To the design office

We run the emergency service for a group of nuclear plants. After an accident someone has to close valves, carry sources away and clear debris where people can't stay. We need a wheeled manipulator with two arms, driven from a control room by an operator who wears master arms. We want one machine this year, and no series will follow.

Each arm must lift 25 kg when outstretched, and reach at least 950 mm from shoulder to fingertips. The hands should hold objects up to 70 mm thick with at least 400 N. The left upper arm works between pipes, so from shoulder joint to elbow joint it may be no thicker than 115 mm. If the power fails, a lifted load must stay where it is.

With its arms drawn in the machine must pass a doorway 1,100 mm wide and 1,900 mm high. It must turn at corridor junctions without shunting, climb 8° ramps with both hands loaded, and drive at 0.3 m/s or more. Empty-handed it may weigh 400 kg. The operator must judge depth, see in the dark and read the radiation level. Expect dry, dusty rooms and a dose of 50 Gy over the machine's life.

The control rack exists. It has fourteen motor channels of 90 V and 2.2 A, with 5 A for short peaks. It reads each joint's angle as a voltage and gives small supplies at 24, 15, 12 and 5 V. All this comes through one tether with a plug of 128 poles and two coaxial lines.

Your toolroom turns, mills and welds. There is no money for patterns or moulds, and two fitters will put the machine together. We want to stay under €160,000 for parts and labour.

The designer's answer:

**What 25 kg at arm's length asks**

I set the upper arm at 400 mm, the forearm at 355 and the hand at 325, a reach of 1,080 mm. A load gripped 25 mm behind the tips gives 25 × 9.81 × 1.055 = 259 N m at the shoulder. The arm itself, about 37 kg beyond the shoulder by estimate, adds some 135, so the shoulder needs about 395 N m. The elbow needs about 195 N m, and so does the upper arm's roll axis when the elbow is square. The wrist needs 78 N m.

A channel gives 90 × 2.2 = 198 W, which feeds a motor of 150 W. Fourteen channels make seven axes an arm: three at the shoulder, one at the elbow, two at the wrist, and the grip.

**Motors at the joints or in the chest**

Motors in the chest would lighten the arms. But 395 N m on a pulley of 80 mm radius pulls a steel tape with 4.9 kN, and the tapes for elbow and wrist must cross three shoulder axes. I put the motors at the joints, where only cables cross.

**A thousand to one inside a drum**

The disc motor gives 0.48 N m at 3,000 rpm. A strain-wave set of 200:1 alone would make about 0.48 × 200 × 0.7 = 67 N m. Two spur stages of 24 to 54 teeth bring the ratio to 1,012:1, and at 60% efficiency the joint gets 290 N m at 18°/s.

A single 5:1 spur stage with the same pinion would set the motor 58 mm off centre. Its 106 mm case would then need 111 mm of radius in a bay that has 70. The double stage returns to the centre line, so everything fits a drum of 166 mm diameter.

290 is less than 395. More reduction would close the gap, but at about 13°/s. I keep the speed, so full load at full reach is a short-time load. It takes about 3 A, within the channel's peak. Nearly 15 kg can be moved there continuously. The thermal switch lies in the brake's release line, so a hot motor sets its own brake.

The first two shoulder axes and the elbow use this drum, six in all. The elbow's is larger than it needs, but the price aim favours shared jigs and spares. Housings are turned from 6061 tube, because castings would need patterns. The spur gears are hobbed and case-hardened 16MnCr5; strain-wave sets, bearings, motors and brakes are bought.

**One stout arm and one slim one**

The right roll drive uses a strain-wave set of catalogue outside, 110 mm, in a 132 mm arm with a lip seal. On the left its 112 mm output bearing would need about 116 mm with the thinnest skirt, just over the limit. So the left has a spline and bearing of 100 mm made to order, in a 104 mm tube. There is no room for a lip seal, only a narrow gap before the sealed bearing. Only one arm pays for the special set.

**Keeping the wrist light**

A drum at the wrist, about 10 kg, would add 10 × 9.81 × 0.755 = 74 N m at the shoulder. Instead a slim motor lies above the forearm's root. It turns a shaft through the top beam to a 5:1 worm and a small 200:1 set, rated at 87 N m. Hand roll has a geared motor and a 200:1 set for 30 N m, enough for 25 kg held 120 mm off the hand's axis.

**Jaws that stay parallel**

Simple pivoted jaws would squeeze a thick object out. Each jaw hangs on a link and a bell crank, both 60 mm between pins, and stays parallel through 80 mm of opening. A screw draws a bronze crosshead that moves both cranks. At 490 N of grip, 25 kg holds with a friction of 25 × 9.81 / (2 × 490) = 0.25.

Wide open, the crosshead needs 2 × 490 × 59 / 36 = 1,610 N. The M8 screw gives 1,900 N at 1.75 N m; the motor has 1.8. The thread locks itself. Strain gauges on the cranks cut the motor off at 490 N.

**A carrier that turns on the spot**

Skid steering is simpler, but the loaded machine weighs about 3,920 N on a 940 mm wheelbase. At a friction of 0.7 it resists turning with 0.7 × 3,920 × 0.47 = 1,290 N m. Four wheel drives of 40 N m on 98 mm radius, 508 mm apart, give 415. So each wheel steers, by 90° each way; a turn on the spot needs 62°.

The arms use every rack channel, so the carrier has two 12 V batteries. They sit toward the rear: 38 kg at 658 mm behind the front axle hold it down with 245 N m, against 175 at mid-wheelbase. The frame is laser-cut S235, welded. Aluminium would be lighter, but the two 20 mm side plates, about 29 kg each, lie low, where weight steadies the machine.

**Eyes, light and a dose reading**

Two tube cameras stand 74 mm apart, almost touching, for depth. Tubes generally bear more dose than image chips. The head pans and tilts on a mast. Two lamps stand on the chest, and an ionisation chamber hangs under it in a guard.

**Leads that survive the joints**

Three 6 mm cables enter each arm's flexion drum through its hollow trunnion and plug in there; three more pass down an 18 mm tube in the roll drive. Two others go on from the elbow drum and lie in a loop there. The hand's lead loops round the wrist: the loop is 480 mm long and needs 413 at the end of travel. Wheel leads pass through the hollow steering shafts, so steering moves no hose.

**Building it with two fitters**

The frame is welded first, then gets its wheel units, torso and electrics. Drums, hands and forearms are built on the bench. Each arm is joined with its harness threaded, and bolts to the crossbeam with four M8. Lamps and head come last.

For service, a drum's rear cap uncovers brake, board and cable plugs once the inner cheek, where there is one, is off. The body cover carries no lead and lifts off after four screws.

**Check against the brief**

- 25 kg outstretched: met for short lifts only. The shoulder gives 290 N m continuously against 395, the roll 178 against 195. This stays open: how long the motors bear it must be worked out, and you must say if short lifts do. If not, the drums need about 1,380:1 and the roll a stronger set.
- Reach: met, 1,080 mm against 950.
- Grip: met, 490 N and 80 mm against 400 and 70.
- Left upper arm: met, 104 mm between the drums; 115 is allowed.
- Load held without power: met. The brakes hold 1,012 N m at each drum, 500 at the roll, 200 at the wrist bend and 40 at the hand, where at most 395, 195, 78 and 30 are needed; the grip's thread locks itself.
- Doorway: met. The shoulder back plates are outermost, 970 mm across of 1,100; the tilting cameras reach about 1,650 mm of 1,900.
- Turning without shunting: the wheels allow it, with 90° for the 62° needed. But the chassis alone sweeps a circle of 1,260 mm, the arms more; your narrowest junction must be asked for and compared.
- 8° ramp, loaded: to be tested. It pulls with 546 N; the drives push with 4 × 40 / 0.098 = 1,630, and the brakes of one axle hold 816. With both loaded arms out I estimate tipping at about 10°, so that pose is allowed only up to 5°; on steeper ramps the upper arms must hang.
- Speed: met, 0.41 m/s against 0.3.
- Mass: 350 kg by estimate, to be weighed.
- Depth, light and dose reading: provided; the view is to be tested with the operator.
- Dust: to be tested; the left roll gap is among the weak spots. The forearm root is the same piece on both arms, with two 6.5 mm lead holes of which each arm uses one. The other would let dust in to the gauge board, so a blind grommet closes it. Being solid, it gives less than a lead's grommet, and an inner lip of 9.5 mm wouldn't pass the hole; its inner lip has 7.3. Dust can still reach the board round the leads in the root's two larger grommets, of 16 and 12 mm bore. These are weak spots too, and must be packed with soft foam, in which the wrist's lead can still slide, before the test.
- 50 Gy: to be tested, above all on the boards and the carrier's amplifier.
- Rack and tether: met for the fourteen arm motors, the joint angles and the socket's type. The arms' cables have 82 cores; a pole list must show that all other leads fit the remaining 46. Whether your small supplies give 10 A at 24 V and 2 A at 12 V is still to be asked. That the rack can also switch the brakes and keep the slope limits is to be tested.
- Price: not costed; quotes and hours must be summed before release, with the hobbing, hardening, laser cutting and bending that your toolroom doesn't do. Six like drums, bought gear sets and the absence of castings serve it.

One more trade-off: in the arms only wrist bend and grip have mechanical stops. The other axes rely on the controller to protect their cables. If it fails, a joint can wind on until they tear, and a brake's release core that touches a live one could then drop the load. This need is missed: the other five axes of each arm must get fixed stops too before the model below is released, and it doesn't have them yet. Their places beside the seals and cable loops, their strength and the travel they cost have still to be worked out. They must take the drives' torque, and the blow of the running motor besides. The peaks of 600 N m at a drum, 300 at the roll and 55 at the hand hold only while the current is limited, and that limit can fail with the controller. At a channel's full 5 A a drum gives 290 × 5 / 2.2 = 660 N m, the roll about 2.4 × 200 × 0.7 × 5 / 2.2 = 760, and the hand several times its 55. The wrist bend gives some 350, and its flange holds 276. The flanges of roll and hand don't hold their torque either, so these three also need a current limit that works without the controller; it isn't chosen yet. The left roll's must stay within the 115 mm allowed there.

design.py (build123d, millimetres) builds the pieces and their assembly, and ends with product, the parts list, where each made piece names the folder of its shop programs. Its other words: bodies: what moves as one, the first standing still; joins: how the copies of a body hold; joints: a tree, each at 0 in the pose drawn; stops: copies that meet at the end of a range; loops: pins that close a linkage; couples: gears, screws, belts and cables; followers: pushed along until they touch; rolls: how it runs on the floor; cables: drawn only; order: each copy with the way it comes from, and how far; show: about six seconds of the product at work; along: threaded on before the wire is fixed; yearly: how many are made in a year; spec: the ratings, loads, sizes and flows of such a product; drives: what moves each axis; tools: tool points with their payload; tolerances: datums, sizes and fits that matter, by piece. Part 1 of 5:

FILE: design.py
"""The two-armed slave of a master-slave manipulator, on its four-wheeled carrier."""

from collections import defaultdict, namedtuple
from contextlib import contextmanager
from functools import cache
from math import acos, asin, atan2, cos, degrees, dist, hypot, pi, radians, sin, sqrt, tan

from build123d import *


# x is the robot's left, -y is ahead, and y = 0 is the front of the chassis.

# ---- Pose, in degrees from the hanging, straight arm
Pose = namedtuple("Pose", "abduction flexion roll elbow bend twist")
POSE = {"right": Pose(8, 9, 10, 106, 7, -3), "left": Pose(3, -7, -4, 99, -48, 90)}
RANGE = Pose((-90, 90), (-20, 100), (-90, 90), (-10, 110), (-60, 60), (-150, 150))  # kept by the controller; estimates, as are speeds and torques
HEAD_TILT, LAMP_TILT = 5, 39

# ---- Skeleton
SHOULDER_X, SHOULDER_Y, SHOULDER_Z = 320, 105, 848
UPPER_ARM, FOREARM, HAND = 400, 355, 325

# ---- Screws: pitch, clearance hole, cap head and counterbore (ISO 4762), key, countersunk head (ISO 10642)
Metric = namedtuple("Metric", "pitch clear head bore key sunk")
METRIC = {3: Metric(0.5, 3.4, 5.5, 6.5, 2.5, 6.72), 4: Metric(0.7, 4.5, 7, 7.8, 3, 8.96), 5: Metric(0.8, 5.5, 8.5, 9.5, 4, 11.2),
          6: Metric(1, 6.6, 10, 11, 5, 13.44), 8: Metric(1.25, 9, 13, 14, 6, 17.92), 10: Metric(1.5, 11, 16, 17.5, 8, 22.4), 12: Metric(1.75, 13.5, 18, 20, 10, 26.88)}
SLIP, PRESS = 0.05, 0.02  # what a pilot is under its bore, and a seat under the ring that is pressed into it
JOURNAL = 0.008  # what a ground journal is over its bearing's bore
BOND = 0.03  # play of a seat that is fixed with retaining compound, of a grade that can be pulled apart
SEAL_LIP, SEAL_RIM = 0.15, 0.05  # squeeze of a lip seal on its shaft and in its bore, as shares of its section
RELIEF = 0.5  # at the ends of a bend
KEY = {6: 2, 8: 2, 10: 3, 16: 5, 25: 4}  # width of the key by shaft, DIN 6885 (but narrower on the hollow 25)
DOWEL, SMALL_DOWEL = (8, 20), (4, 12)  # ISO 2338, pressed into one piece and a slip fit in the other
BUFFER_BORE, BUFFER_D, BUFFER_T = 10, 16, 5  # the rubber ring on the pin of an end stop

# ---- Ball bearings, with C3 play for their pressed rings: bore, outside, width, outside of the inner ring
BALL_BEARING = {"688": (8, 16, 5, 10.6), "6900": (10, 22, 6, 13.8), "6003": (17, 35, 10, 22.8), "6805": (25, 37, 7, 28.8)}

# ---- Strain wave sets with their output bearings; z = 0 is the input face of the circular spline
Bolts = namedtuple("Bolts", "count circle first m")
Pins = namedtuple("Pins", "count circle first d length")  # hardened dowels, pressed into the output piece, that reach through bearing ring and flexspline
PIN_GAP = 0.1  # in those two it takes up the scatter of the holes; retaining compound fills it, so that all dowels bear at once
# Outside, width and bolt circle are the catalogue's; bosses, bolt counts, dowel holes and the slim spline are to order, and the teeth are left off
GearSet = namedtuple("GearSet", "name d width length cup bolts boss boss_t boss_bolts raceway race_d race_w nose bore way shaft pins")
NECK_BOLTS = Bolts(8, 46, 22.5, 6)
SET_40 = GearSet("40", 135, 24, 53, 102, Bolts(8, 120, 22.5, 6), 66, 8, Bolts(8, 50, 0, 8), 103, 136, 14, 80, 24, 13.5, 10, Pins(4, 56, 22.5, 6, 40))
SET_32 = GearSet("32", 110, 20, 44, 82, Bolts(8, 100, 22.5, 5), 58, 5.5, NECK_BOLTS, 83, 112, 16, 64, 26, 18.2, 25, Pins(2, 48, 0, 6, 40))
SLIM_32 = SET_32._replace(name="32 slim", d=100, bolts=Bolts(12, 92.5, 15, 4), raceway=78, race_d=100)
SET_25 = GearSet("25", 85, 14, 34, 64, Bolts(8, 75, 22.5, 4), 44, 6, Bolts(8, 34, 22.5, 5), 65, 89, 10, 46, 16, 8, 8, Pins(2, 37, 45, 4, 30))
SET_17 = GearSet("17", 60, 12, 32, 45, Bolts(12, 54, 0, 3), 29, 4, Bolts(6, 20, 0, 4), 46, 68, 10, 36, 10, 5, 6, Pins(3, 23, 30, 3, 30))
SLEWING = SET_40._replace(bolts=Bolts(4, 120, 0, 6), boss_bolts=Bolts(4, 50, 45, 8), way=SET_40.bore, pins=None)
# At 300 MPa of shear the dowels alone carry 950, 407, 139 and 73 N m, against peaks of 600, 300, 120 and 55; the screws' friction adds 519, 262, 137 and 37.
# With 25 kg at full reach the output bearings take 490 N m of tilt (size 40) and 330 N m (size 32 and slim): a fifth, under a third and 0.4 of their static rating.
WAVE_RATIO = 200
RACE_SPIGOT, SPLINE_SEAT = 4, 3  # how far a bearing's outer ring enters its housing, and a wrist spline its seat
THROAT, POT_ROOM, RECESS, LEAD_HOLE = 4, 4, 2, 3.4  # housing bore over the cup; room for the potentiometer; depth of the output pilot

# ---- Drum of axes 1, 2 and 4: z along its axis toward the narrow band, x toward its neck
DRUM_D, DRUM_REAR, DRUM_STEP, DRUM_FLAT = 166, -68, 57, 76.5
HUB_D, HUB_END, HUB_SKIRT, HUB_PILOT = 150, 108, 142, 30
SPLINE_Z, MOTOR_BAY, MOTOR_BAY_END = 22, 140, -28
NECK_DOWELS, NECK_GRIP, NECK_HOLE, HARNESS_HOLE = [(-24, 0), (24, 0)], 11.5, 30, 20
MOUNT_SCREWS = [(y, z) for y in (-24, 24) for z in (-53, -22, 9, 40)]  # M8, along the whole flat of the drum that carries the arm
MOUNT_DOWELS, MOUNT_T, MOUNT_GRIP = [(24, -37.5), (-24, 24.5)], 20, 8.5
PLUG_Z, PLUG_ANGLE = 2, 60
CHEEK_BOLTS, CAP_BOLTS = Bolts(6, 124, 30, 8), Bolts(4, 155, 45, 4)
CAP_T, TRUNNION_BORE, TRUNNION_L = 8, 20, 15
MODULE, PINION_TEETH, WHEEL_TEETH, GEAR_W, BACKLASH = 0.8, 24, 54, 8, 0.06
CENTRES = MODULE * (PINION_TEETH + WHEEL_TEETH) / 2
FAST_Z, SLOW_Z, CASE_FLOOR, CASE_REAR, CASE_ROOM = -4, 5, 14, -5, 110
PLATE_T, MOTOR_PILOT, KEY_LENGTH, CASE_DOWEL = 8, 30, 6, (0, 61)
INPUT_BEARING_Z, INPUT_KEYS = 16, (SLOW_Z + GEAR_W / 2, SPLINE_Z + SET_40.width / 2)
NOSE_BEARING_Z = SPLINE_Z + SET_40.length - SET_40.boss_t + 0.5  # the input shaft's second bearing lies in the output ring
MOTOR_Z = CASE_REAR - PLATE_T
Motor = namedtuple("Motor", "d length shaft bore pilot bolts")
DISC_MOTOR = Motor(106, 24, 8, 0, MOTOR_PILOT, Bolts(4, 84, 45, 4))
Brake = namedtuple("Brake", "d length disc bolts")
BRAKE, SMALL_BRAKE, BRAKE_FLAT = Brake(56, 16, 40, Bolts(3, 48, 60, 3)), Brake(32, 15, 19, Bolts(3, 25, 60, 3)), 0.6
JUNCTION_X, JUNCTION_HALF, JUNCTION_H, JUNCTION_SCREWS = (30, 42), 20, 26, [(36, -16), (36, 16)]
HARNESS_D, HARNESS_PITCH, HARNESS_BEND, NOTCH_HALF = 6, 6.2, 21, 14  # three cables side by side
HARNESS_Z, HARNESS_OUT = -57, 62  # where the harness crosses the motor bay, and runs along its wall
LOAD_GAUGE = (35, -40)  # angle and z of the two gauges that feel the load on the neck
BOARD_T, BOARD_R, BOARD_X, BOARD_STAND = 1.6, 2, -43.5, 3
JOINT_BOARD, JOINT_BOARD_HOLES = (28, 76), [(7, -33), (7, 33)]
JOINT_PLUGS = {"Harness": (-3, -20), "Motor": (-7.5, -31), "Brake": (-4, 11.5), "Potentiometer": (-4, -11), "Gauges": (-6, 32)}

# ---- Shoulder yoke
CHEEK_T, INNER_T, INNER_Z, INNER_D = 15, 12, -78, 150
BACK_GAP, BACK_OUT, BACK_HALF = 104, 165, 78
EDGE_SCREWS = (-55, 0, 55)
DRUM_1_Y = BACK_GAP + CHEEK_T + HUB_END

# ---- Upper arms: floor, seam and end are distances below the shoulder
RollDrive = namedtuple("RollDrive", "gears d floor seam motor")
ROLL = {"right": RollDrive(SET_32, 132, 97.5, 262, Motor(88, 46, 25, 20, 36, Bolts(4, 66, 0, 4))),
        "left": RollDrive(SLIM_32, 104, 107.5, 186, Motor(66, 46, 25, 20, 36, Bolts(4, 50, 0, 4)))}  # 2 mm of wall round the gear set
NECK_D, NECK_BORE, NECK_END, WING, SKIRT = 64, 57, 100, 49, 122
SOCKET_D, SOCKET_L = 122, 28
TAPER = [(102, 204), (95, 249), (91, 249), (91, 258)]  # of the left arm, with the step to its collar: diameter and distance below the shoulder
PLUG_D, PLUG_BORE, PLUG_END, PLUG_SCREWS = 84, 70, 244.5, 196.5  # the left motor plate's spigot in that taper
PLUG_PLAY, PLUG_WINDOW, PLUG_WINDOW_Z = 0.02, 10, (180.5, 234)  # its close fit, and the width and ends of the window for a lead
RING_SCREWS, TUBE_D, HARNESS_WALL, TUBE_FROM, TUBE_L = 6, 18, 1, 80, 166

# ---- Elbow yoke: x toward the hand
ELBOW_D, YOKE_HALF, CROSS_U, CROSS_D = 142, 33, 103, 140
CORNER, TONGUE_Z, TONGUE_U, CORNER_SCREWS = 30, 64, 86, [(78, v) for v in (-21, 0, 21)]
CAP_SPIGOT, CAP_STUD = 11.5, (6, 16)
ELBOW_CAP_T, INNER_CAP_H, INNER_CAP_BOLTS = 3, 16, Bolts(3, 138, 60, 4)
CAP_ROOM, CAP_NOTCH, LOOP_R = 13, 9, 48  # the harness lies in a loop in the inner cap

# ---- Forearm: x along it from the elbow, y to the robot's left, z toward the top beam
ROOT_D, ROOT_WALL, ROOT_FLOOR, ROOT_END, ROOT_HOLES_U, TIE = 132, 4, 6, 222, 26, 34
ROOT_U = CROSS_U + CHEEK_T
FRAME_T, FRAME_LOW, FRAME_HALF, FRAME_TIP, FRAME_END = 12, -58, 54, 28, 388
FRAME_U = ROOT_END + FRAME_T
BEAM_Y, BEAM_Z, BEAM_END, BEAM_BORE, BEAM_MOUTH = (-44, 16), (83, 129), 395, 25, 36
WORM_Y, WORM_Z, WORM_RATIO = -16, 106, 5
WORM_BOX, WORM_SCREWS = (32, 40, 31), [(-11.5, 7), (11.5, 7)]
WORM_PILOT, WORM_PEG = 20, (0, -22)
BEAM_SCREWS = [(WORM_Y + a, WORM_Z + b) for a in (-19, 19) for b in (-16, 16)]
BEAM_DOWELS, SLIM_MOTOR_SCREWS = [(WORM_Y - 23, WORM_Z - 8), (WORM_Y + 23, WORM_Z + 8)], [(WORM_Y - 23, WORM_Z), (WORM_Y + 23, WORM_Z)]
BRAKE_ROOM, BRAKE_LEAD = (34, 26), 22  # in the beam's rear end
HANGER_SCREWS, HANGER_DOWELS = [(-5.5, -35), (5.5, -35), (-26, 7.5), (26, 7.5)], [(-35, 3), (35, 3)]
FOOT_SCREWS, RIB_Y, RIB_T, RIB = (-42, 0, 42), 20, 8, (42, 52)
SLIM_MOTOR, SHAFT_D, SHAFT_IN = (38, 100), 6, 10
SHAFT_FLAT = SHAFT_D / 2 - BRAKE_FLAT
GAUGE_BOARD, GAUGE_BOARD_HOLES, FOREARM_EARTH = (58, 58), [(-24, -24), (24, 24)], (-44, -8)
PLUG_TOP = 4 + BOARD_T + 8  # over the cross plate
GAUGE_PLUGS = {"Harness": (-21, 3), "Wrist": (-4, 0), "Bend motor": (-4, 21.5), "Bend potentiometer": (10, 24), "Bend brake": (-7, -22)}

# ---- Wrist: x along the hand from the bend axis
BEND_Z, TWIST_X = BEAM_Z[0] - PLATE_T, 50  # the input faces of the two gear sets
BLOCK_X, BLOCK_Y, BLOCK_LOW, BLOCK_WALL = (-26, TWIST_X + SPLINE_SEAT), (-46, 33), -44, 7
TWIST_MOTOR = Motor(32, 100, 6, 0, 12, Bolts(4, 23, 0, 3))
PIVOT_D, PIVOT_T, PIVOT_BOLTS, PIVOT_DOWEL = 80, 8, Bolts(3, 34, 60, 5), (30, 0)
STOP_R, STOP_ANGLE, STOP_HUB, STOP_PIN = 35, 135, 24, (BUFFER_BORE, 16)
LUG_ANGLE = STOP_ANGLE - degrees(asin(BUFFER_D / 2 / STOP_R)) - RANGE.bend[1] - 3  # the pivot disc's lug meets a buffer 3 degrees past the range
BRACKET_T, BRACKET_SCREWS = 4, [(x, -34) for x in (-4, 12, 28)]
CONNECTOR_X, CONNECTOR_BOLTS, CAN_Z, CAN_SCREWS = 12, Bolts(2, 47, 0, 3), 39, (26, 42)

# ---- Gripper: (along the hand, across the jaws)
BELL_D, BELL_FLOOR, BELL_BORE, BELL_FLARE, EAR_R, EAR_END, EAR_HALF, SCALLOP = 104, 110, 76, 136, 84, 194, 13, 148
LINK_PIVOT, CRANK_PIVOT, LINK_L, SHORT_ARM, LINK_T, PIN_D = (184, 74), (170, 52), 60, 38, 10, 6
SHUT, CRANK_LEAD, OPENING = -30, 10, 80  # the links' angle with the jaws shut; how far the short arm is off square
LINK_PLAY, PIN_SEAT, PIN_HOLE = 0.2, PIN_D - PRESS, PIN_D + BOND  # a pin is pressed into one piece and runs, greased, in the other
JAW_REAR, JAW_HIGH, JAW_WIDE, JAW_STEP, PAD_T = 207, 56, 44, 250, 5
GRIP_MOTOR, GRIP_SCREW = Motor(72, 30, 8, 0, 24, Bolts(4, 60, 45, 4)), 8
CROSSHEAD, FORK_AT, SLOT_AT, COLLAR, COLLAR_PIN = (20, 42, 24), 7, 10.5, (16, 8), 3
# The crosshead slides on two pins, which take the 11.6 N m of one jaw at 490 N with 59 MPa, and keep it off the spindle
GUIDE_PIN, GUIDE_AT, GUIDE_EAR, GUIDE_PLATE = (10, 55), 20, 16, (52, 58, 6)
# Both hands have 480 mm of lead in their loop round the twist housing; pulled taut at the end of the range it needs 413
HAND_LEAD_D, HAND_LOOP_X, HAND_LOOP_FROM, HAND_LOOP_R = 4.5, 92, 30, {"right": 64, "left": 92}
GAUGE_LEAD_Y, BIGHT_R, BIGHT_Y, BIGHT_Z = 33.5, 4.5, 32, 13  # each crank's lead lies in a bight inside the bell, which pays out as the jaws open

# ---- Chassis
CHASSIS_L, INSIDE, SIDE_T, SIDE_LOW, DECK_Z = 1080, 118, 20, 97, 270
FLOOR_Z, FLOOR_T, FLOOR_TONGUE, DECK_T, GUSSET = 143, 12, 60, 12, (35, 42)
EDGE_HOLES, TURRET_HOLE_Z = (110, 127), 244
FLOOR_TOP = FLOOR_Z + FLOOR_T
KINGPIN_X, KINGPIN_Y = 245, 70
BOX_X, BOX_W, BOX_H, SHEET_T, BOX_SCREWS = (115, 320), 140, 79, 2, (-40, 40)
STRUT_FOOT, STRUT_TOP, STRUT = 25, 250, (12, 20)
TURRET_D, TURRET_RING_T, TURRET_LOW = 160, 12, 213
STEER_Z, STEER_D, STEER_END, STEER_SHAFT, STEER_BOLTS = 320, 40, 65, 16, Bolts(4, 100, 45, 5)
# A wheel drive's hose ends in a plug under the deck; its cores go on through the hollow steering shaft and a channel in the turret drum
HOSE_D, HOSE_BEND, HOSE_SOCKET, HOSE_SOCKET_D, HOSE_PLUG_L = 12, 36, (-85, 48), 20, 20
HOSE_CLIPS, CLIP_W, CLIP_WALL, CLIP_TAB = [(255, 214), (690, 122), (825, 214)], 12, 1.5, 14  # along the side plate, and height
WHEEL_LEAD_D, WHEEL_LEAD_BEND, STEER_BORE = 7, 21, 8
CHANNEL_X, CHANNEL_Z, CHANNEL_W = -61, 220, 16
WHEEL_D, RIM_D, TYRE_STRETCH, TYRE_X, WEB_X, CAP_D = 196, 160, 4, (-26, 44), (16, 26), 120
CAP_PRESS, PRY_NOTCH = 0.09, (10, 2)
CARRIER_X, CARRIER_T, CARRIER_W, CARRIER_SCREWS = -52, 20, 116, (-44, -25.5, 25.5, 44)
DRIVE_D, DRIVE_L, DRIVE_NOSE, DRIVE_BOLTS, RIM_BOLTS = 120, 28, 80, Bolts(4, 100, 45, 6), Bolts(4, 46, 0, 8)
WHEEL_BRAKE = (56, 16)  # across and long, on the inner end of the drive
BODY_Y, BODY_TOP, BODY_SCREWS, VENTS = (419, 897), 470, (-200, 200), (-90, -70, -50, 50, 70, 90)
BODY_MID, HOSE_Y, HOSE_Z, HOSE_SLOT = sum(BODY_Y) / 2, 588, 430, 22
WALL_T, WALL_HALF, HOSE_POST_W = 5, INSIDE + SIDE_T - 0.5, 40
BAY_Y = BODY_Y[1] - 169  # the batteries lie far back, against the moment of 25 kg in each outstretched hand
BATTERY, SHELF_T, SHELF_SCREWS = (220, 158, 190), 5, [(x, y) for x in (-128, 128) for y in (-100, 100)]
BATTERY_PLAY, BATTERY_FRAME_T = 2, 6
SHELF_Z, SHELF_PILLAR = FLOOR_TOP + BATTERY[2] + BATTERY_PLAY, (14, 3.5)
TERMINALS = [(-85, 55), (85, 55)]
AMPLIFIER_SCREWS = [(x, y) for x in (-92, 92) for y in (-80, 20)]
CONTACTOR_SCREWS, FUSE_SCREWS, CONTROL_FUSE, STOP_RELAY = [(-32, 75), (32, 75)], [(-26, 130), (26, 130)], (-76, -48), (76, -48)
CHARGE_FUSE, SLOPE_SENSOR = (-76, -85), (76, -85)
SOCKET_Z, SOCKET_BOLTS, LEAD_X, LEAD_Z = 432, Bolts(4, 60, 45, 4), 88, 378
SOCKET_BACK = BODY_Y[1] - WALL_T - 26
SWITCH_X, MAIN_SWITCH_D, MAIN_SWITCH_BOLTS = 85, 44, Bolts(2, 60, 0, 5)  # the main switch is on the right of the socket, the stop button on its left
TETHER_EYE = (60, 60, 24)  # length, height and hole

# ---- Torso, mostly
TUBE, TUBE_WALL, TORSO_Y = 120, 5, SHOULDER_Y + DRUM_1_Y
FOOT, FOOT_BOLTS = (200, 170, 15), [(x, y) for x in (-82, 82) for y in (-70, 70)]
FLANGE, FLANGE_T, FLANGE_BOLTS = 170, 12, [(a, b) for a in (-73, 73) for b in (-73, 73)]
BEAM_HALF = SHOULDER_X - DRUM_FLAT - MOUNT_T - FLANGE_T
COLUMN_Z = (FLOOR_TOP + FOOT[2], SHOULDER_Z - TUBE / 2)
HARNESS_X, HEAD_LEADS_Z, EARTH_Z = 95, 32, 505
CHEST, CHEST_WALL, CHEST_FRONT, CHEST_TOP = (100, 200), 4, -98, 850
MAST, MAST_WALL, MAST_Y, MAST_TOP, MAST_BOLTS = 60, 3, 112, 1253, Bolts(4, 30, 45, 5)
POST_X, POST_T, LAMP_Y, LAMP_Z, BAR_D, BAR_HALF = 32, 8, 2, 1002, 20, 109
HOOD, VISOR, HOOD_T, LAMP_SCREWS, LAMP_SPACER = (158, 70, 68), 45, 1.5, (30, 60), (14, 2.5)
PROBE_Y, PROBE_BOLTS, GUARD_Z, GUARD_BOLTS, GUARD_ROD, GUARD_BEND = -42, Bolts(2, 86, 90, 4), 568, Bolts(2, 62, 90, 4), 8, 12
GUARD_PATH, GUARD_TURN = [(42, 8), (42, -22), (33, -98), (14, -116)], -45

# ---- Grommets: hole, bore, wall
GROMMETS = {"Front grommet": (36, 30, WALL_T), "Hose grommet": (16, 12.2, WALL_T), "Lead grommet": (16, 7.2, WALL_T), "Beam grommet": (HARNESS_HOLE, 16, TUBE_WALL),
            "Column grommet": (40, 34, TUBE_WALL), "Chest grommet": (HARNESS_HOLE, 12, CHEST_WALL), "Motor lead grommet": (6.5, 3.6, ROOT_WALL), "Root grommet": (16, 12, ROOT_WALL + 1),
            "Base grommet": (HARNESS_HOLE, 16, FRAME_T), "Trunnion grommet": (TRUNNION_BORE, 16, TRUNNION_L), "Blind grommet": (TRUNNION_BORE, 0, TRUNNION_L)}

# ---- Head
PAN_D, PAN_H, PAN_FLOOR, PAN_BORE, PAN_BOLTS = 110, 68, 12, 74, Bolts(4, 92, 45, 4)
PAN_Z = MAST_TOP + FLANGE_T
SERVO_LIP, PAN_DISC, HORN_BOLTS = 4, (92, 18), Bolts(4, 34, 45, 5)
NECK_Z = PAN_Z + PAN_H + SERVO_LIP + 6 + PAN_DISC[1]
NECK_BLOCK, NECK_T, NECK_PLATE_SCREWS = (44, 64, 36), 8, (-23, 23)
TILT_Y, TILT_Z, TILT_BOLTS = -25, 1440, Bolts(4, 42, 45, 4)
CAMERA_X, CAMERA_Y, CAMERA_Z, CAMERA_D, CAMERA_L, CAMERA_BOLTS = 37, -125, -130, 72, 250, Bolts(2, 50, 0, 4)
CAMERA_PLATE_T, ARM_X, ARM_SCREWS = 20, -44, (-78, -62)
LENS_DROP, LENS_PILLAR, LENS_PLATE_T, LENS_POSTS = 58, (10, 2.5), 5, [(x, y) for x in (-66, 66) for y in (-24, 24)]
LENS_D, LENS_L, BARREL_D, LENS_RINGS = 50, 156, 51, {"Focus": 8, "Zoom": 34}  # the rings by their drop below the lens plate
RING_TEETH, LENS_PINION_TEETH, LENS_RANGE, CAMERA_SLOT_ANGLE = 83, 17, (-60, 60), 240
ARM_HALF, ARM_LEG, SWITCH_PLUNGER, SWITCH_BACK, SWITCH_SCREWS = 27, (-86, -54), 22, 6, (-6, 6)
PLUNGER_Z = -ARM_X - NECK_T / 2 - NECK_BLOCK[0] / 2 - NECK_T  # in the middle of the tilt arm
TILT_STOP_PAST, TILT_STOP_DROP, TILT_STOP_PIN = 3, 75, (BUFFER_BORE, 20)  # the arm's leg meets a buffer 3 degrees past looking down
SWITCH_PUSH, SWITCH_TRAVEL = 1.5, 3  # how far the arm presses the plunger with the cameras level, and how far it can go
TILT_SWITCH = (TILT_Y + ARM_HALF + SWITCH_PLUNGER - SWITCH_PUSH, 1506)
LENS_MOTOR_SEAT, LENS_CENTRES = 16, MODULE * (RING_TEETH + LENS_PINION_TEETH) / 2
LENS_MOTORS = [(x, y) for x in (-CAMERA_X, CAMERA_X) for y in (-LENS_CENTRES, LENS_CENTRES)]

X, Y, Z = Vector(1, 0, 0), Vector(0, 1, 0), Vector(0, 0, 1)
ON_BASE = (Align.CENTER, Align.CENTER, Align.MIN)


# ======== Features

tapped_holes = []  # those of the piece in hand, for the parts list


def polar(r, angle):
    return r * cos(radians(angle)), r * sin(radians(angle))


def ring(bolts, z=0):
    """The centres of a bolt circle about Z."""
    return [(*polar(bolts.circle / 2, bolts.first + 360 * k / bolts.count), z) for k in range(bolts.count)]


def level(points, z, dx=0, dy=0):
    return [(p[0] + dx, p[1] + dy, z) for p in points]


def outline(*corners, plane=Plane.XY):
    """A polygon; a third number rounds that corner."""
    with BuildSketch() as sketch:
        Polygon(*[c[:2] for c in corners], align=None)
        for c in corners:
            if len(c) > 2:
                fillet(sketch.vertices().sort_by_distance((*c[:2], 0))[0], c[2])
    face = sketch.sketch.face()
    return plane * (face if face.normal_at().Z > 0 else -face)


def half_section(*corners, edge=0.5):
    """The section of a turned piece from (diameter, z) corners; square outside corners get a lead-in chamfer, of a third number's size if there is one."""
    points = [Vector(c[0] / 2, c[1]) for c in corners]
    around = list(zip(points[-1:] + points[:-1], points, points[1:] + points[:1]))
    hand = sum(a.cross(b).Z for a, b, _ in around)
    broken = []
    for (a, b, c), corner in zip(around, corners):
        before, after = (b - a).normalized(), (c - b).normalized()
        square = abs(before.dot(after)) < 0.01 and before.cross(after).Z * hand > 0
        size = min(corner[2] if len(corner) > 2 else edge, (b - a).length / 3, (c - b).length / 3)
        broken += [b - before * size, b + after * size] if square and b.X > 0 and size >= 0.25 else [b]
    return outline(*[(p.X, p.Y) for p in broken], plane=Plane.XZ)


def turned(*corners, edge=0.5, mode=Mode.ADD):
    revolve(half_section(*corners, edge=edge), Axis.Z, mode=mode)


def sleeve(bore, d, z0, z1, edge=0.5):
    turned((bore, z0), (d, z0), (d, z1), (bore, z1), edge=edge)


def slab(xs, ys, zs, mode=Mode.ADD):
    with Locations((sum(xs) / 2, sum(ys) / 2, sum(zs) / 2)):
        Box(*(abs(b - a) for a, b in (xs, ys, zs)), mode=mode)


def rod(spots, way, d, length, mode=Mode.ADD):
    with Locations(*[Plane(p, z_dir=way) for p in spots]):
        Cylinder(d / 2, length, align=ON_BASE, mode=mode)


def drill(spots, way, d, depth):
    rod(spots, way, d, depth, Mode.SUBTRACT)


def tap(spots, way, m, depth, through=False):
    """Tapped holes; blind ones are drilled three pitches deeper."""
    pitch = METRIC[m].pitch
    drill(spots, way, m, depth)
    if not through:
        drill(spots, way, round(m - pitch + 0.01, 1), depth + 3 * pitch)
    tapped_holes.extend({"male": False, "d": m, "pitch": pitch, "from": Vector(p), "to": Vector(p) + way * depth} for p in spots)


def clear(spots, way, m, depth, sunk=0):
    """Clearance holes, counterbored for a cap screw's head if sunk."""
    drill(spots, way, METRIC[m].clear, depth)
    if sunk:
        drill(spots, way, METRIC[m].bore, sunk)


def countersink(spots, way, m, depth):
    hole, head = METRIC[m].clear, METRIC[m].sunk
    drill(spots, way, hole, depth)
    with Locations(*[Plane(p, z_dir=way) for p in spots]):
        Cone(head / 2, hole / 2, (head - hole) / 2, align=ON_BASE, mode=Mode.SUBTRACT)


def seat(spot, way, d, depth):
    """A bore that fits, with its lead-in."""
    drill([spot], way, d, depth)
    with Locations(Plane(spot, z_dir=way)):
        Cone(d / 2 + 0.5, d / 2, 0.5, align=ON_BASE, mode=Mode.SUBTRACT)


def ream(spots, way, d, depth):
    """Blind holes for dowels, drilled a little deeper than they are reamed."""
    drill(spots, way, d, depth)
    drill(spots, way, round(d - 0.2, 1), depth + 1.5)


def keyway(shaft, z0, z1):
    w = KEY[shaft]
    slab((0, shaft / 2 + w / 2), (-w / 2, w / 2), (z0, z1), Mode.SUBTRACT)


def fitted_key(shaft, z0, z1):
    """The key that a bought shaft comes with."""
    w = KEY[shaft]
    slab((shaft / 2 - 0.5, shaft / 2 + 0.4 * w), (-w / 2, w / 2), (z0, z1))


def key_outline(shaft, z, length=KEY_LENGTH):
    """A round-ended key or key seat at height z, on the seat's floor."""
    w = KEY[shaft]
    with BuildSketch(Plane((shaft / 2 - 0.6 * w, 0, z), x_dir=Z, z_dir=X)) as sketch:
        SlotOverall(length, w)
    return sketch.sketch


def gear_outline(teeth, z):
    """Involute teeth of 20 degrees, one of them on +X."""
    pitch_r, alpha = MODULE * teeth / 2, radians(20)
    base_r, root_r, tip_r = pitch_r * cos(alpha), pitch_r - 1.25 * MODULE, pitch_r + MODULE

    def flank(r, tooth, side):
        a = acos(min(base_r / r, 1))
        half = (pi * MODULE / 2 - BACKLASH) / (2 * pitch_r) + tan(alpha) - alpha - (tan(a) - a)
        return polar(r, 360 * tooth / teeth + side * degrees(half))

    edges = []
    for k in range(teeth):
        rising, falling = ([flank(r, k, side) for r in (root_r, pitch_r, tip_r)] for side in (-1, 1))
        edges += [Edge.make_three_point_arc(*rising), Edge.make_line(rising[2], falling[2]),
                  Edge.make_three_point_arc(*falling[::-1]), Edge.make_line(falling[0], flank(root_r, k + 1, -1))]
    return Pos(0, 0, z) * Face(Wire(edges))


def tangent_to(r, point):
    """Where the upper tangent from a point touches a circle about the origin."""
    return polar(r, degrees(atan2(point[1], point[0]) + acos(r / hypot(*point))))


def cheek_outline(d, neck, half, end):
    """A disc that runs along +X into a tongue, 2 x half wide from neck to end."""
    x, y = tangent_to(d / 2, (neck, half))
    with BuildSketch() as sketch:
        with BuildLine():
            ThreePointArc((x, y), (-d / 2, 0), (x, -y))
            Polyline((x, -y), (neck, -half), *([(end, -half), (end, half)] if end > neck else []), (neck, half), (x, y))
        make_face()
        if end > neck:
            fillet(sketch.vertices().group_by(Axis.X)[-2], 20)
    return sketch.sketch


def fold(length, width, t, flanges):
    """A sheet tray, top at z = 0 and flanges down, bent at an inside radius of t.
    flanges: for a side (degrees about Z) the corners of its flat part, as (along the bend, below the top)."""
    slab((2 * t - length / 2, length / 2 - 2 * t), (2 * t - width / 2, width / 2 - 2 * t), (-t, 0))
    for side, corners in flanges.items():
        out, span = (length / 2, width) if side % 180 == 0 else (width / 2, length)
        bend = outline((out - 2 * t, 0), (out - 2 * t, -t), (out - t, -t), (out - t, -2 * t), (out, -2 * t), (out, 0))
        for corner, r in (((out - t, -t, 0), 0.999 * t), ((out, 0, 0), 1.999 * t)):
            bend = bend.fillet_2d(r, [bend.vertices().sort_by_distance(corner)[0]])
        extrude(Rot(0, 0, side) * (Plane.XZ * bend), span / 2 - 2 * t - RELIEF, both=True)
        extrude(Rot(0, 0, side) * outline(*[(s, -h) for s, h in corners], plane=Plane.YZ.offset(out - t)), t)


def flange(span, t, depth, lap=0):
    """A square flange for fold(), lapped past both ends of its bend to shut the corners."""
    half, top = span / 2 - 2 * t - RELIEF, 2 * t
    side = [(half, top), (half, top + t), (half + RELIEF + lap, top + t), (half + RELIEF + lap, depth)] if lap else [(half, top), (half, depth)]
    return side + [(-s, h) for s, h in side[::-1]]


def output_z(gears):
    """The face of a set's output piece, from its input face."""
    return gears.length + gears.race_w + POT_ROOM


def pin_seats(gears, z, way, depth):
    """Reamed through an output piece, for the dowels of its set."""
    drill(ring(gears.pins, z), way, gears.pins.d - PRESS, depth)


def pin_depth(gears):
    """How far those dowels enter the output piece."""
    return gears.pins.length - gears.boss_t - gears.race_w - POT_ROOM - RECESS


def lead_spot(gears, z):
    return [(-gears.bolts.circle / 2, 0, z)]


def stack_spots(gears, z):
    """Where a set's long screws stand; size 17 leaves free the three holes at the top of the wrist block, and the one that takes the lead."""
    return [p for p in ring(gears.bolts, z) if gears != SET_17 or -25 < p[0] < 15]


def stack_holes(gears, z0, z1):
    """Holes for the long screws of a strain wave set, and for the potentiometer's lead."""
    clear(stack_spots(gears, z0), Z, gears.bolts.m, z1 - z0)
    drill(lead_spot(gears, z0), Z, LEAD_HOLE, z1 - z0)


def spline_z(drive):
    """How far the input face of a roll drive lies below the shoulder."""
    return drive.floor + output_z(drive.gears)


def radial(r, z, count=RING_SCREWS, first=0):
    """(point, inward direction) round Z."""
    return [((*polar(r, a), z), -Vector(*polar(1, a))) for a in (first + 360 * k / count for k in range(count))]


# ======== Drum of axes 1, 2 and 4

def drum_housing(screws, m, dowels):
    g = SET_40
    ledge, nose = SPLINE_Z + g.width, SPLINE_Z + g.length
    with BuildPart() as housing:
        turned((MOTOR_BAY, DRUM_REAR), (DRUM_D, DRUM_REAR), (DRUM_D, DRUM_STEP), (g.race_d, DRUM_STEP), (g.race_d, nose), (g.cup + THROAT, nose),
               (g.cup + THROAT, ledge), (g.d, ledge), (g.d, MOTOR_BAY_END), (MOTOR_BAY, MOTOR_BAY_END - 2.5), edge=0.8)
        stack_holes(g, ledge, nose)
        tap(ring(CAP_BOLTS, DRUM_REAR), Z, CAP_BOLTS.m, 10)
        # Flat for the neck: the friction of eight screws carries the torque, and two dowels clock the drum
        slab((DRUM_FLAT, DRUM_D), (-DRUM_D, DRUM_D), (DRUM_REAR, DRUM_STEP), Mode.SUBTRACT)
        tap([(DRUM_FLAT, y, z) for y, z, *_ in screws], -X, m, 16, through=True)
        drill([(DRUM_FLAT, 0, 0)], -X, NECK_HOLE, 16)
        drill([(DRUM_FLAT, y, z) for y, z in dowels], -X, DOWEL[0] - PRESS, 18)
        for spot, way in radial(DRUM_D / 2, PLUG_Z, 2, PLUG_ANGLE):
            tap([spot], way, 12, 17, through=True)
    return housing.part


def make_drum_housing():
    return drum_housing(ring(NECK_BOLTS), NECK_BOLTS.m, NECK_DOWELS)


def make_black_drum_housing():
    return drum_housing(MOUNT_SCREWS, 8, MOUNT_DOWELS)


def drum_hub_section():
    g, floor = SET_40, SPLINE_Z + output_z(SET_40)
    return [(HUB_SKIRT, DRUM_STEP + 1), (HUB_D, DRUM_STEP + 1), (HUB_D, HUB_END), (HUB_PILOT - SLIP, HUB_END), (HUB_PILOT - SLIP, HUB_END + 3), (0, HUB_END + 3),
            (0, floor + RECESS), (g.nose, floor + RECESS), (g.nose, floor), (HUB_SKIRT, floor)]


def make_drum_hub():
    g, floor = SET_40, SPLINE_Z + output_z(SET_40)
    with BuildPart() as hub:
        turned(*drum_hub_section())
        tap([(0, 0, HUB_END + 3)], -Z, CAP_STUD[0], 11)
        tap(ring(g.boss_bolts, HUB_END), -Z, g.boss_bolts.m, HUB_END - floor - RECESS, through=True)
        pin_seats(g, HUB_END, -Z, HUB_END - floor - RECESS)
        tap(ring(CHEEK_BOLTS, HUB_END), -Z, CHEEK_BOLTS.m, HUB_END - floor, through=True)
    return hub.part


def harness_notch(z0, z1):
    extrude(outline((58, -NOTCH_HALF, 5), (80, -NOTCH_HALF), (80, NOTCH_HALF), (58, NOTCH_HALF, 5), plane=Plane.XY.offset(z0)), z1 - z0, mode=Mode.SUBTRACT)


def layshaft_seat(z, way):
    """Seat of a 688 bearing, relieved under its inner ring."""
    _, outside, width, _ = BALL_BEARING["688"]
    seat((0, CENTRES, z), way, outside + BOND, width)
    drill([(0, CENTRES, z)], way, 13.5, width + 1)


def make_gear_case():
    g, outside = SET_40, BALL_BEARING["6900"][1]
    with BuildPart() as case:
        turned((CASE_ROOM, CASE_REAR), (g.d - SLIP, CASE_REAR), (g.d - SLIP, SPLINE_Z), (outside - PRESS, SPLINE_Z), (outside - PRESS, INPUT_BEARING_Z),
               (outside - 3, INPUT_BEARING_Z), (outside - 3, CASE_FLOOR), (CASE_ROOM, CASE_FLOOR), edge=0.4)
        stack_holes(g, CASE_REAR, SPLINE_Z)
        layshaft_seat(CASE_FLOOR, Z)
        ream([(*CASE_DOWEL, CASE_REAR)], Z, SMALL_DOWEL[0] - PRESS, SMALL_DOWEL[1] / 2)
        harness_notch(CASE_REAR, CASE_REAR + 10)
        for spot, way in radial(g.d / 2, PLUG_Z, 2, PLUG_ANGLE):  # for grease
            drill([spot], way, 4, 14)
    return case.part


def make_drum_motor_plate():
    with BuildPart() as plate:
        sleeve(MOTOR_PILOT, SET_40.d - SLIP, MOTOR_Z, CASE_REAR)
        stack_holes(SET_40, MOTOR_Z, CASE_REAR)
        layshaft_seat(CASE_REAR, -Z)
        drill([(*CASE_DOWEL, CASE_REAR)], -Z, SMALL_DOWEL[0] + BOND, PLATE_T)
        countersink(ring(DISC_MOTOR.bolts, CASE_REAR), -Z, DISC_MOTOR.bolts.m, PLATE_T)
        harness_notch(MOTOR_Z, CASE_REAR)
    return plate.part


def make_drum_cap():
    bore, _, width, shoulder = BALL_BEARING["6805"]
    back, journal, float_to = DRUM_REAR - CAP_T, bore - BOND, INNER_Z + 0.5
    with BuildPart() as cap:
        turned((TRUNNION_BORE, INNER_Z - width), (journal, INNER_Z - width), (journal, float_to), (shoulder, float_to), (shoulder, back), (DRUM_D, back), (DRUM_D, DRUM_REAR),
               (MOTOR_BAY - SLIP, DRUM_REAR), (MOTOR_BAY - SLIP, DRUM_REAR + 4), (MOTOR_BAY - 8, DRUM_REAR + 4), (MOTOR_BAY - 8, DRUM_REAR - 2), (TRUNNION_BORE, DRUM_REAR - 2))
        countersink(ring(CAP_BOLTS, back), Z, CAP_BOLTS.m, CAP_T)
        slab((DRUM_FLAT, DRUM_D), (-DRUM_D, DRUM_D), (back, DRUM_REAR), Mode.SUBTRACT)
    return cap.part


def spur_gear(teeth, bore):
    with BuildPart() as gear:
        extrude(gear_outline(teeth, 0), GEAR_W)
        turned((0, 0), (bore + 1.2, 0), (bore, 0.6), (bore, GEAR_W - 0.6), (bore + 1.2, GEAR_W), (0, GEAR_W), mode=Mode.SUBTRACT)
        keyway(bore, 0, GEAR_W)
    return gear.part


def make_motor_pinion():
    return spur_gear(PINION_TEETH, DISC_MOTOR.shaft)


def make_gear_wheel():
    return spur_gear(WHEEL_TEETH, SET_40.shaft)


def make_layshaft():
    bore, _, width, _ = BALL_BEARING["688"]
    journal, fit = bore + JOURNAL, SET_40.shaft - BOND  # m5 under the bearings
    with BuildPart() as shaft:
        turned((0, CASE_REAR - width), (journal, CASE_REAR - width), (journal, CASE_REAR + 0.1), (fit, CASE_REAR + 0.1), (fit, CASE_FLOOR - 0.1), (journal, CASE_FLOOR - 0.1),
               (journal, CASE_FLOOR + width), (0, CASE_FLOOR + width), edge=0.3)
        extrude(gear_outline(PINION_TEETH, FAST_Z + GEAR_W), SLOW_Z - FAST_Z)
        fillet([e for e in shaft.edges().filter_by(GeomType.CIRCLE) if e.is_closed and abs(e.arc_center.Z - FAST_Z - GEAR_W) < 0.01], 0.5)
        extrude(key_outline(SET_40.shaft, FAST_Z + GEAR_W / 2), 3, mode=Mode.SUBTRACT)
    return shaft.part


def make_input_shaft():
    d, (nose, _, width, _) = SET_40.shaft, BALL_BEARING["688"]
    journal, fit, end = d + JOURNAL, d - BOND, NOSE_BEARING_Z + width  # m5 under the bearings
    with BuildPart() as shaft:
        turned((0, SLOW_Z), (fit, SLOW_Z), (fit, INPUT_BEARING_Z), (journal, INPUT_BEARING_Z), (journal, SPLINE_Z), (d + 3, SPLINE_Z), (d + 3, SPLINE_Z + 1), (fit, SPLINE_Z + 1),
               (fit, NOSE_BEARING_Z), (nose + JOURNAL, NOSE_BEARING_Z), (nose + JOURNAL, end), (0, end), edge=0.3)
        for z in INPUT_KEYS:
            extrude(key_outline(d, z, GEAR_W + KEY[d]), 3, mode=Mode.SUBTRACT)
    return shaft.part


# ======== Shoulder yoke

def hub_holes(top, thickness):
    """Pilot and bolt circle of a drum's hub."""
    seat((0, 0, top - thickness), Z, HUB_PILOT, thickness)
    clear(ring(CHEEK_BOLTS, top), -Z, CHEEK_BOLTS.m, thickness, sunk=8.5)


def trunnion_seat():
    """Seat of the 6805 bearing in an inner cheek."""
    _, outside, width, _ = BALL_BEARING["6805"]
    seat((0, 0, INNER_T), -Z, outside - PRESS, width)
    drill([(0, 0, 0)], Z, outside - 4, INNER_T)


def make_back_plate():
    with BuildPart() as plate:
        extrude(outline((INNER_Z, -BACK_HALF), (BACK_OUT, -BACK_HALF, 3), (BACK_OUT, BACK_HALF, 3), (INNER_Z, BACK_HALF)), CHEEK_T)
        hub_holes(CHEEK_T, CHEEK_T)
        clear([(HUB_END + CHEEK_T / 2, y, 0) for y in EDGE_SCREWS], Z, 8, CHEEK_T)
        tap([(INNER_Z, y / 2, CHEEK_T / 2) for y in EDGE_SCREWS], X, 6, 15)
        # Spare holes in the wing
        drill([(BACK_OUT - 11, y, 0) for y in (-60, -20, 20, 60)] + [(BACK_OUT - 30, y, 0) for y in (-40, 0, 40)], Z, 9, CHEEK_T)
    return plate.part


def make_shoulder_cheek():
    with BuildPart() as cheek:
        extrude(cheek_outline(HUB_D, BACK_GAP, HUB_D / 2, BACK_GAP), CHEEK_T)
        hub_holes(CHEEK_T, CHEEK_T)
        tap([(BACK_GAP, y, CHEEK_T / 2) for y in EDGE_SCREWS], -X, 8, 18)
    return cheek.part


def make_shoulder_inner_cheek():
    with BuildPart() as cheek:
        extrude(cheek_outline(100, BACK_GAP + CHEEK_T, 42, 0), INNER_T)
        trunnion_seat()
        clear([(BACK_GAP + CHEEK_T / 2, y / 2, 0) for y in EDGE_SCREWS], Z, 6, INNER_T)
    return cheek.part


# ======== Upper arms. Hubs and saddles: z down the arm from the shoulder, x along the drum. Housings: z as in their gear set.

def cope(z, way):
    """The seat of a drum whose axis runs along X at height z; way points from the drum to the piece."""
    r = DRUM_D / 2 + 0.3
    flat = sqrt(r * r - DRUM_FLAT ** 2)
    with BuildSketch(Plane.YZ) as hollow:
        with Locations((0, z)):
            Circle(r)
        with Locations((0, z + way * (DRUM_FLAT + 10))):
            Rectangle(4 * flat, 20, mode=Mode.SUBTRACT)
        fillet(hollow.vertices().group_by(Axis.Y)[-1 if way > 0 else 0], 10.5)
    extrude(hollow.sketch, DRUM_D, both=True, mode=Mode.SUBTRACT)


def roll_hub_inside(drive):
    """The inner corners of a roll drive's hub, from its floor to the shoulder under the harness tube."""
    g, recess = drive.gears, drive.floor - RECESS
    return [(g.nose, drive.floor), (g.nose, recess), (TUBE_D + SLIP, recess), (TUBE_D + SLIP, TUBE_FROM), (TUBE_D - 2 * HARNESS_WALL, TUBE_FROM)]


def neck_holes(z, way, depth):
    """For the screws and dowels in a drum's flat."""
    clear(ring(NECK_BOLTS, z), way, NECK_BOLTS.m, depth)
    drill([(x, y, z) for y, x in NECK_DOWELS], way, DOWEL[0] + BOND, depth)


def shoulder_saddle_section():
    drive = ROLL["right"]
    rim = spline_z(drive) - drive.gears.length - 0.5
    return [(TUBE_D - 2 * HARNESS_WALL, WING), (drive.d, WING), (drive.d, rim), (SKIRT, rim), (SKIRT, drive.floor), *roll_hub_inside(drive)]


def make_shoulder_saddle():
    with BuildPart() as saddle:
        turned(*shoulder_saddle_section())
        cope(0, 1)
        neck_holes(DRUM_FLAT, Z, ROLL["right"].floor - DRUM_FLAT)
        pin_seats(ROLL["right"].gears, DRUM_FLAT, Z, ROLL["right"].floor - DRUM_FLAT)
    return saddle.part


def make_shoulder_neck():
    drive = ROLL["left"]
    with BuildPart() as neck:
        turned((TUBE_D - 2 * HARNESS_WALL, DRUM_FLAT), (NECK_D, DRUM_FLAT), (NECK_D, NECK_END), (drive.d, NECK_END), (drive.d, drive.floor), *roll_hub_inside(drive))
        neck_holes(DRUM_FLAT, Z, drive.floor - DRUM_FLAT)
        pin_seats(drive.gears, DRUM_FLAT, Z, drive.floor - DRUM_FLAT)
    return neck.part


def roll_housing_inside(g, end):
    return [(g.cup + THROAT, g.length), (g.cup + THROAT, g.width), (g.d, g.width), (g.d, end)]


def make_right_arm_tube():
    drive = ROLL["right"]
    g, seam = drive.gears, spline_z(drive) - drive.seam
    with BuildPart() as tube:
        turned((drive.d, g.length), *roll_housing_inside(g, seam - SOCKET_L + 1), (SOCKET_D - SLIP, seam - SOCKET_L + 1), (SOCKET_D - SLIP, seam), (drive.d, seam), edge=0.8)
        stack_holes(g, g.width, g.length)
        for spot, way in radial(SOCKET_D / 2, seam - SOCKET_L / 2):
            tap([spot], way, 6, 7, through=True)
    return tube.part


def make_left_arm_tube():
    """Its skirt reaches over the output bearing, to within a narrow gap of the neck's flange."""
    drive = ROLL["left"]
    g, seam, top = drive.gears, spline_z(drive) - drive.seam, output_z(drive.gears) - 0.5
    with BuildPart() as tube:
        turned((drive.d, top), (g.race_d + 0.6, top), (g.race_d + 0.6, g.length), *roll_housing_inside(g, seam), (drive.d, seam))
        stack_holes(g, g.width, g.length)
    return tube.part


def roll_motor_holes(drive):
    stack_holes(drive.gears, -PLATE_T, 0)
    countersink(ring(drive.motor.bolts), -Z, drive.motor.bolts.m, PLATE_T)


def make_right_motor_plate():
    drive = ROLL["right"]
    with BuildPart() as plate:
        sleeve(drive.motor.pilot, drive.gears.d - SLIP, -PLATE_T, 0)
        roll_motor_holes(drive)
    return plate.part


def left_motor_plate_section():
    drive = ROLL["left"]
    end, d = spline_z(drive) - PLUG_END, drive.gears.d - SLIP
    return [(drive.motor.pilot, 0), (d, 0), (d, -PLATE_T), (PLUG_D - PLUG_PLAY, -PLATE_T), (PLUG_D - PLUG_PLAY, end), (PLUG_BORE, end), (PLUG_BORE, -PLATE_T), (drive.motor.pilot, -PLATE_T)]


def make_left_motor_plate():
    """Its long spigot takes the bending of the elbow's neck and ends on a shoulder in it; the potentiometer's lead lies in a window."""
    drive = ROLL["left"]
    top, low = (spline_z(drive) - z for z in PLUG_WINDOW_Z)
    with BuildPart() as plate:
        turned(*left_motor_plate_section())
        roll_motor_holes(drive)
        with BuildSketch(Plane((0, 0, (top + low) / 2), x_dir=Z, z_dir=-X)):
            SlotOverall(top - low, PLUG_WINDOW)
        extrude(amount=PLUG_D / 2, mode=Mode.SUBTRACT)
        for spot, way in radial(PLUG_D / 2, spline_z(drive) - PLUG_SCREWS, first=30):
            tap([spot], way, 6, 8, through=True)
    return plate.part


def round_tube(d, wall, length):
    with BuildPart() as tube:
        Cylinder(d / 2, length, align=ON_BASE)
        Cylinder(d / 2 - wall, length, align=ON_BASE, mode=Mode.SUBTRACT)
    return tube.part


def make_harness_tube():
    return round_tube(TUBE_D, HARNESS_WALL, TUBE_L)


def elbow_saddle_section():
    drive, floor = ROLL["right"], UPPER_ARM - DRUM_FLAT - NECK_GRIP
    return [(SOCKET_D, drive.seam), (drive.d, drive.seam), (drive.d, UPPER_ARM - WING), (25, UPPER_ARM - WING), (25, floor), (NECK_BORE + 19, floor),
            (SOCKET_D - 10, drive.seam + SOCKET_L), (SOCKET_D, drive.seam + SOCKET_L)]


def make_elbow_saddle():
    drive = ROLL["right"]
    with BuildPart() as saddle:
        turned(*elbow_saddle_section(), edge=0.8)
        cope(UPPER_ARM, -1)
        neck_holes(UPPER_ARM - DRUM_FLAT, -Z, NECK_GRIP)
        for spot, way in radial(drive.d / 2, drive.seam + SOCKET_L / 2):
            countersink([spot], way, 6, 6)
    return saddle.part


def elbow_neck_section():
    seam, end, collar = ROLL["left"].seam, UPPER_ARM - DRUM_FLAT, TAPER[-1][1]
    return [(PLUG_D, seam), (TAPER[0][0], seam), *TAPER, (NECK_D, collar), (NECK_D, end), (25, end), (25, end - NECK_GRIP, 0), (NECK_BORE, end - NECK_GRIP),
            (NECK_BORE, collar - 3), (PLUG_D - 6, PLUG_END), (PLUG_D, PLUG_END)]


def make_elbow_neck():
    with BuildPart() as neck:
        turned(*elbow_neck_section())
        neck_holes(UPPER_ARM - DRUM_FLAT, -Z, NECK_GRIP)
        for spot, way in radial(TAPER[0][0] / 2, PLUG_SCREWS, first=30):
            countersink([spot], way, 6, 10)
    return neck.part

# ======== Elbow yoke, in the coordinates of the drum's hub

def make_elbow_cheek():
    outside, inner = HUB_END + CHEEK_T, HUB_END + CHEEK_T - CORNER
    with BuildPart() as cheek:
        extrude(outline((-ELBOW_D, outside), (ROOT_U - CORNER, outside), (ROOT_U, inner), (CROSS_U, inner), (CROSS_U, TONGUE_Z), (TONGUE_U, TONGUE_Z),
                        (TONGUE_U, HUB_END - 10), (TONGUE_U - 10, HUB_END), (-ELBOW_D, HUB_END), plane=Plane.XZ), ELBOW_D, both=True)
        extrude(cheek_outline(ELBOW_D, TONGUE_U - 10, YOKE_HALF, ROOT_U), outside, dir=Z, mode=Mode.INTERSECT)
        hub_holes(outside, CHEEK_T)
        tap([(CROSS_U, v, z) for z, v in CORNER_SCREWS], -X, 8, CROSS_U - TONGUE_U, through=True)
    return cheek.part


def make_elbow_inner_cheek():
    with BuildPart() as cheek:
        extrude(cheek_outline(INNER_D, CROSS_U, YOKE_HALF, ROOT_U), INNER_T)
        trunnion_seat()
        clear([(CROSS_U + CHEEK_T / 2, v, 0) for v in (-22, 22)], Z, 6, INNER_T)
        tap(ring(INNER_CAP_BOLTS, INNER_T), -Z, INNER_CAP_BOLTS.m, INNER_T, through=True)
    return cheek.part


def tie_spots(z):
    return [(a, b, z) for a in (-TIE, TIE) for b in (-TIE, TIE)]


def make_cross_plate():
    with BuildPart() as plate:
        with BuildSketch() as shape:
            Circle(CROSS_D / 2)
            Polygon((INNER_Z, -YOKE_HALF), (HUB_END + CHEEK_T - CORNER, -YOKE_HALF), (HUB_END + CHEEK_T - CORNER, YOKE_HALF), (INNER_Z, YOKE_HALF), align=None)
            fillet([v for v in shape.vertices() if abs(v.Y) > 1 and abs(v.X) < CROSS_D / 2], 10)
        extrude(amount=CHEEK_T)
        tap(tie_spots(CHEEK_T), -Z, 8, CHEEK_T, through=True)
        clear(level(CORNER_SCREWS, CHEEK_T), -Z, 8, CHEEK_T, sunk=8.5)
        tap([(INNER_Z, v, CHEEK_T / 2) for v in (-22, 22)], X, 6, 15)
        tap(level(GAUGE_BOARD_HOLES, CHEEK_T), -Z, 3, 7)
        tap([(*FOREARM_EARTH, CHEEK_T)], -Z, 4, 9)
    return plate.part


def elbow_cap_section():
    return [(0, -CAP_SPIGOT), (HUB_PILOT - 0.2, -CAP_SPIGOT), (HUB_PILOT - 0.2, 0), (ELBOW_D, 0), (ELBOW_D, ELBOW_CAP_T), (0, ELBOW_CAP_T)]


def make_elbow_cap():
    """It is spun onto a stud by hand, and comes off again for the cheek's screws."""
    with BuildPart() as cap:
        turned(*elbow_cap_section(), edge=0.8)
        tap([(0, 0, -CAP_SPIGOT)], Z, CAP_STUD[0], 8)
    return cap.part


def make_elbow_inner_cap():
    with BuildPart() as cap:
        turned((0, -INNER_CAP_H), (INNER_D, -INNER_CAP_H), (INNER_D, 0), (INNER_D - 24, 0), (INNER_D - 24, -CAP_ROOM), (0, -CAP_ROOM), edge=1)
        countersink(ring(INNER_CAP_BOLTS, -INNER_CAP_H), Z, INNER_CAP_BOLTS.m, INNER_CAP_H)
        slab((INNER_D / 2 - 16, INNER_D), (-CAP_NOTCH, CAP_NOTCH), (-CAP_ROOM, 0), Mode.SUBTRACT)
    return cap.part


# ======== Forearm

def make_forearm_root():
    length, bore = ROOT_END - ROOT_U, ROOT_D - 2 * ROOT_WALL
    with BuildPart() as root:
        turned((bore, 0), (ROOT_D, 0), (ROOT_D, length), (25, length), (25, length - ROOT_FLOOR), (bore, length - ROOT_FLOOR))
        clear(tie_spots(length), -Z, 8, ROOT_FLOOR)
        drill([(-ROOT_D / 2, 0, ROOT_HOLES_U)], X, GROMMETS["Root grommet"][0], 6)
        for spot, way in radial(ROOT_D / 2, ROOT_HOLES_U, 2, 90):
            drill([spot], way, GROMMETS["Motor lead grommet"][0], 6)
    return root.part


def make_base_plate():
    """x across the forearm, y toward the top beam."""
    with BuildPart() as plate:
        extrude(outline((-FRAME_HALF, FRAME_LOW), (FRAME_HALF, FRAME_LOW), (FRAME_HALF, 50, 10), (BEAM_Y[1], BEAM_Z[0], 10), (BEAM_Y[1], BEAM_Z[1]), (BEAM_Y[0], BEAM_Z[1]),
                        (BEAM_Y[0], BEAM_Z[0]), (-FRAME_HALF, 0)), FRAME_T)
        clear(tie_spots(0), Z, 8, FRAME_T)
        drill([(0, 0, 0)], Z, HARNESS_HOLE, FRAME_T)
        # The beam has screws and dowels of its own, under the flange of the motor, which has a pilot; the brake sits on the other face.
        clear(level(BEAM_SCREWS, 0), Z, 5, FRAME_T, sunk=5.5)
        drill(level(BEAM_DOWELS, 0), Z, SMALL_DOWEL[0] - PRESS, FRAME_T)
        seat((WORM_Y, WORM_Z, 0), Z, MOTOR_PILOT, 3.5)
        drill([(WORM_Y, WORM_Z, 0)], Z, SHAFT_D + 2, FRAME_T)
        tap(level(SLIM_MOTOR_SCREWS, 0), Z, 4, FRAME_T, through=True)
        tap(level(ring(SMALL_BRAKE.bolts), FRAME_T, WORM_Y, WORM_Z), -Z, SMALL_BRAKE.bolts.m, FRAME_T - 3.5, through=True)
        countersink([(y, FRAME_LOW + 14, 0) for y in (-RIB_Y, RIB_Y)], Z, 4, FRAME_T)
        tap([(y, FRAME_LOW, FRAME_T / 2) for y in FOOT_SCREWS], Y, 6, 13)
    return plate.part


def make_top_beam():
    """x from the bend axis."""
    rear, front = FRAME_U - FOREARM, BEAM_END - FOREARM
    long, wide, high = WORM_BOX
    with BuildPart() as beam:
        slab((rear, front), BEAM_Y, BEAM_Z)
        drill([(rear, WORM_Y, WORM_Z)], X, BEAM_BORE, front - rear)
        drill([(front, WORM_Y, WORM_Z)], -X, BEAM_MOUTH, 12)
        drill([(rear, WORM_Y, WORM_Z)], X, *BRAKE_ROOM)
        drill([(rear + BRAKE_LEAD, WORM_Y, BEAM_Z[0])], Z, 5, 8)
        with BuildSketch(Plane.XY.offset(BEAM_Z[0])), Locations((0, WORM_Y / 2 - 0.5)):
            RectangleRounded(long + 6, wide + 3, 5.5)
        extrude(amount=high + 5, mode=Mode.SUBTRACT)
        tap([(rear, y, z) for y, z in BEAM_SCREWS], X, 5, 15)
        ream([(rear, y, z) for y, z in BEAM_DOWELS], X, SMALL_DOWEL[0] + BOND, SMALL_DOWEL[1] / 2 + 1)
        ream(level(HANGER_DOWELS, BEAM_Z[0]), Z, SMALL_DOWEL[0] + BOND, SMALL_DOWEL[1] / 2 + 1)
        clear(level(HANGER_SCREWS, BEAM_Z[1]), -Z, 5, BEAM_Z[1] - BEAM_Z[0], sunk=3)
        drill([(-14, BEAM_Y[0], BEAM_Z[1] - 14)], Y, 6.5, 5)
    return beam.part


def stop_spots(z):
    return level([polar(STOP_R, side * STOP_ANGLE) for side in (-1, 1)], z, FOREARM)


def make_bottom_plate():
    _, outside, width, _ = BALL_BEARING["6003"]
    with BuildPart() as plate:
        with BuildSketch():
            add(outline((ROOT_END, -FRAME_HALF), (FRAME_U + 16, -FRAME_HALF), (FRAME_END, -FRAME_TIP, 3), (FRAME_END, FRAME_TIP, 3), (FRAME_U + 16, FRAME_HALF), (ROOT_END, FRAME_HALF)))
            with Locations((FOREARM - 54, 0)):
                SlotOverall(54, 32, mode=Mode.SUBTRACT)
        extrude(amount=FRAME_T)
        seat((FOREARM, 0, FRAME_T), -Z, outside - PRESS, width)
        drill([(FOREARM, 0, 0)], Z, outside - 3, FRAME_T)
        clear([(ROOT_END + FRAME_T / 2, y, 0) for y in FOOT_SCREWS], Z, 6, FRAME_T)
        countersink([(FRAME_U + 24, y, 0) for y in (-RIB_Y, RIB_Y)], Z, 4, FRAME_T)
        drill(stop_spots(FRAME_T), -Z, STOP_PIN[0] - PRESS, FRAME_T)
    return plate.part


def make_frame_rib():
    with BuildPart() as rib:
        extrude(outline((0, 0), (RIB[0], 0), (RIB[0], 6), (6, RIB[1]), (0, RIB[1])), RIB_T)
        tap([(0, 14, RIB_T / 2)], X, 4, 10)
        tap([(24, 0, RIB_T / 2)], Y, 4, 10)
    return rib.part


def drive_shaft_length():
    return FOREARM - WORM_BOX[0] / 2 - ROOT_END + 2 * SHAFT_IN


def make_drive_shaft():
    length = drive_shaft_length()
    with BuildPart() as shaft:
        Cylinder(SHAFT_D / 2, length, align=ON_BASE)
        for zs in ((0, SHAFT_IN + FRAME_T + SMALL_BRAKE.length), (length - SHAFT_IN - 2, length)):
            slab((SHAFT_FLAT, SHAFT_D), (-SHAFT_D, SHAFT_D), zs, Mode.SUBTRACT)
    return shaft.part


# ======== Wrist

def on_bend_plate(spots, z):
    """Points of the top beam's underside, in the coordinates of the bend drive's gear set."""
    return [(-y, -x, z) for x, y in spots]
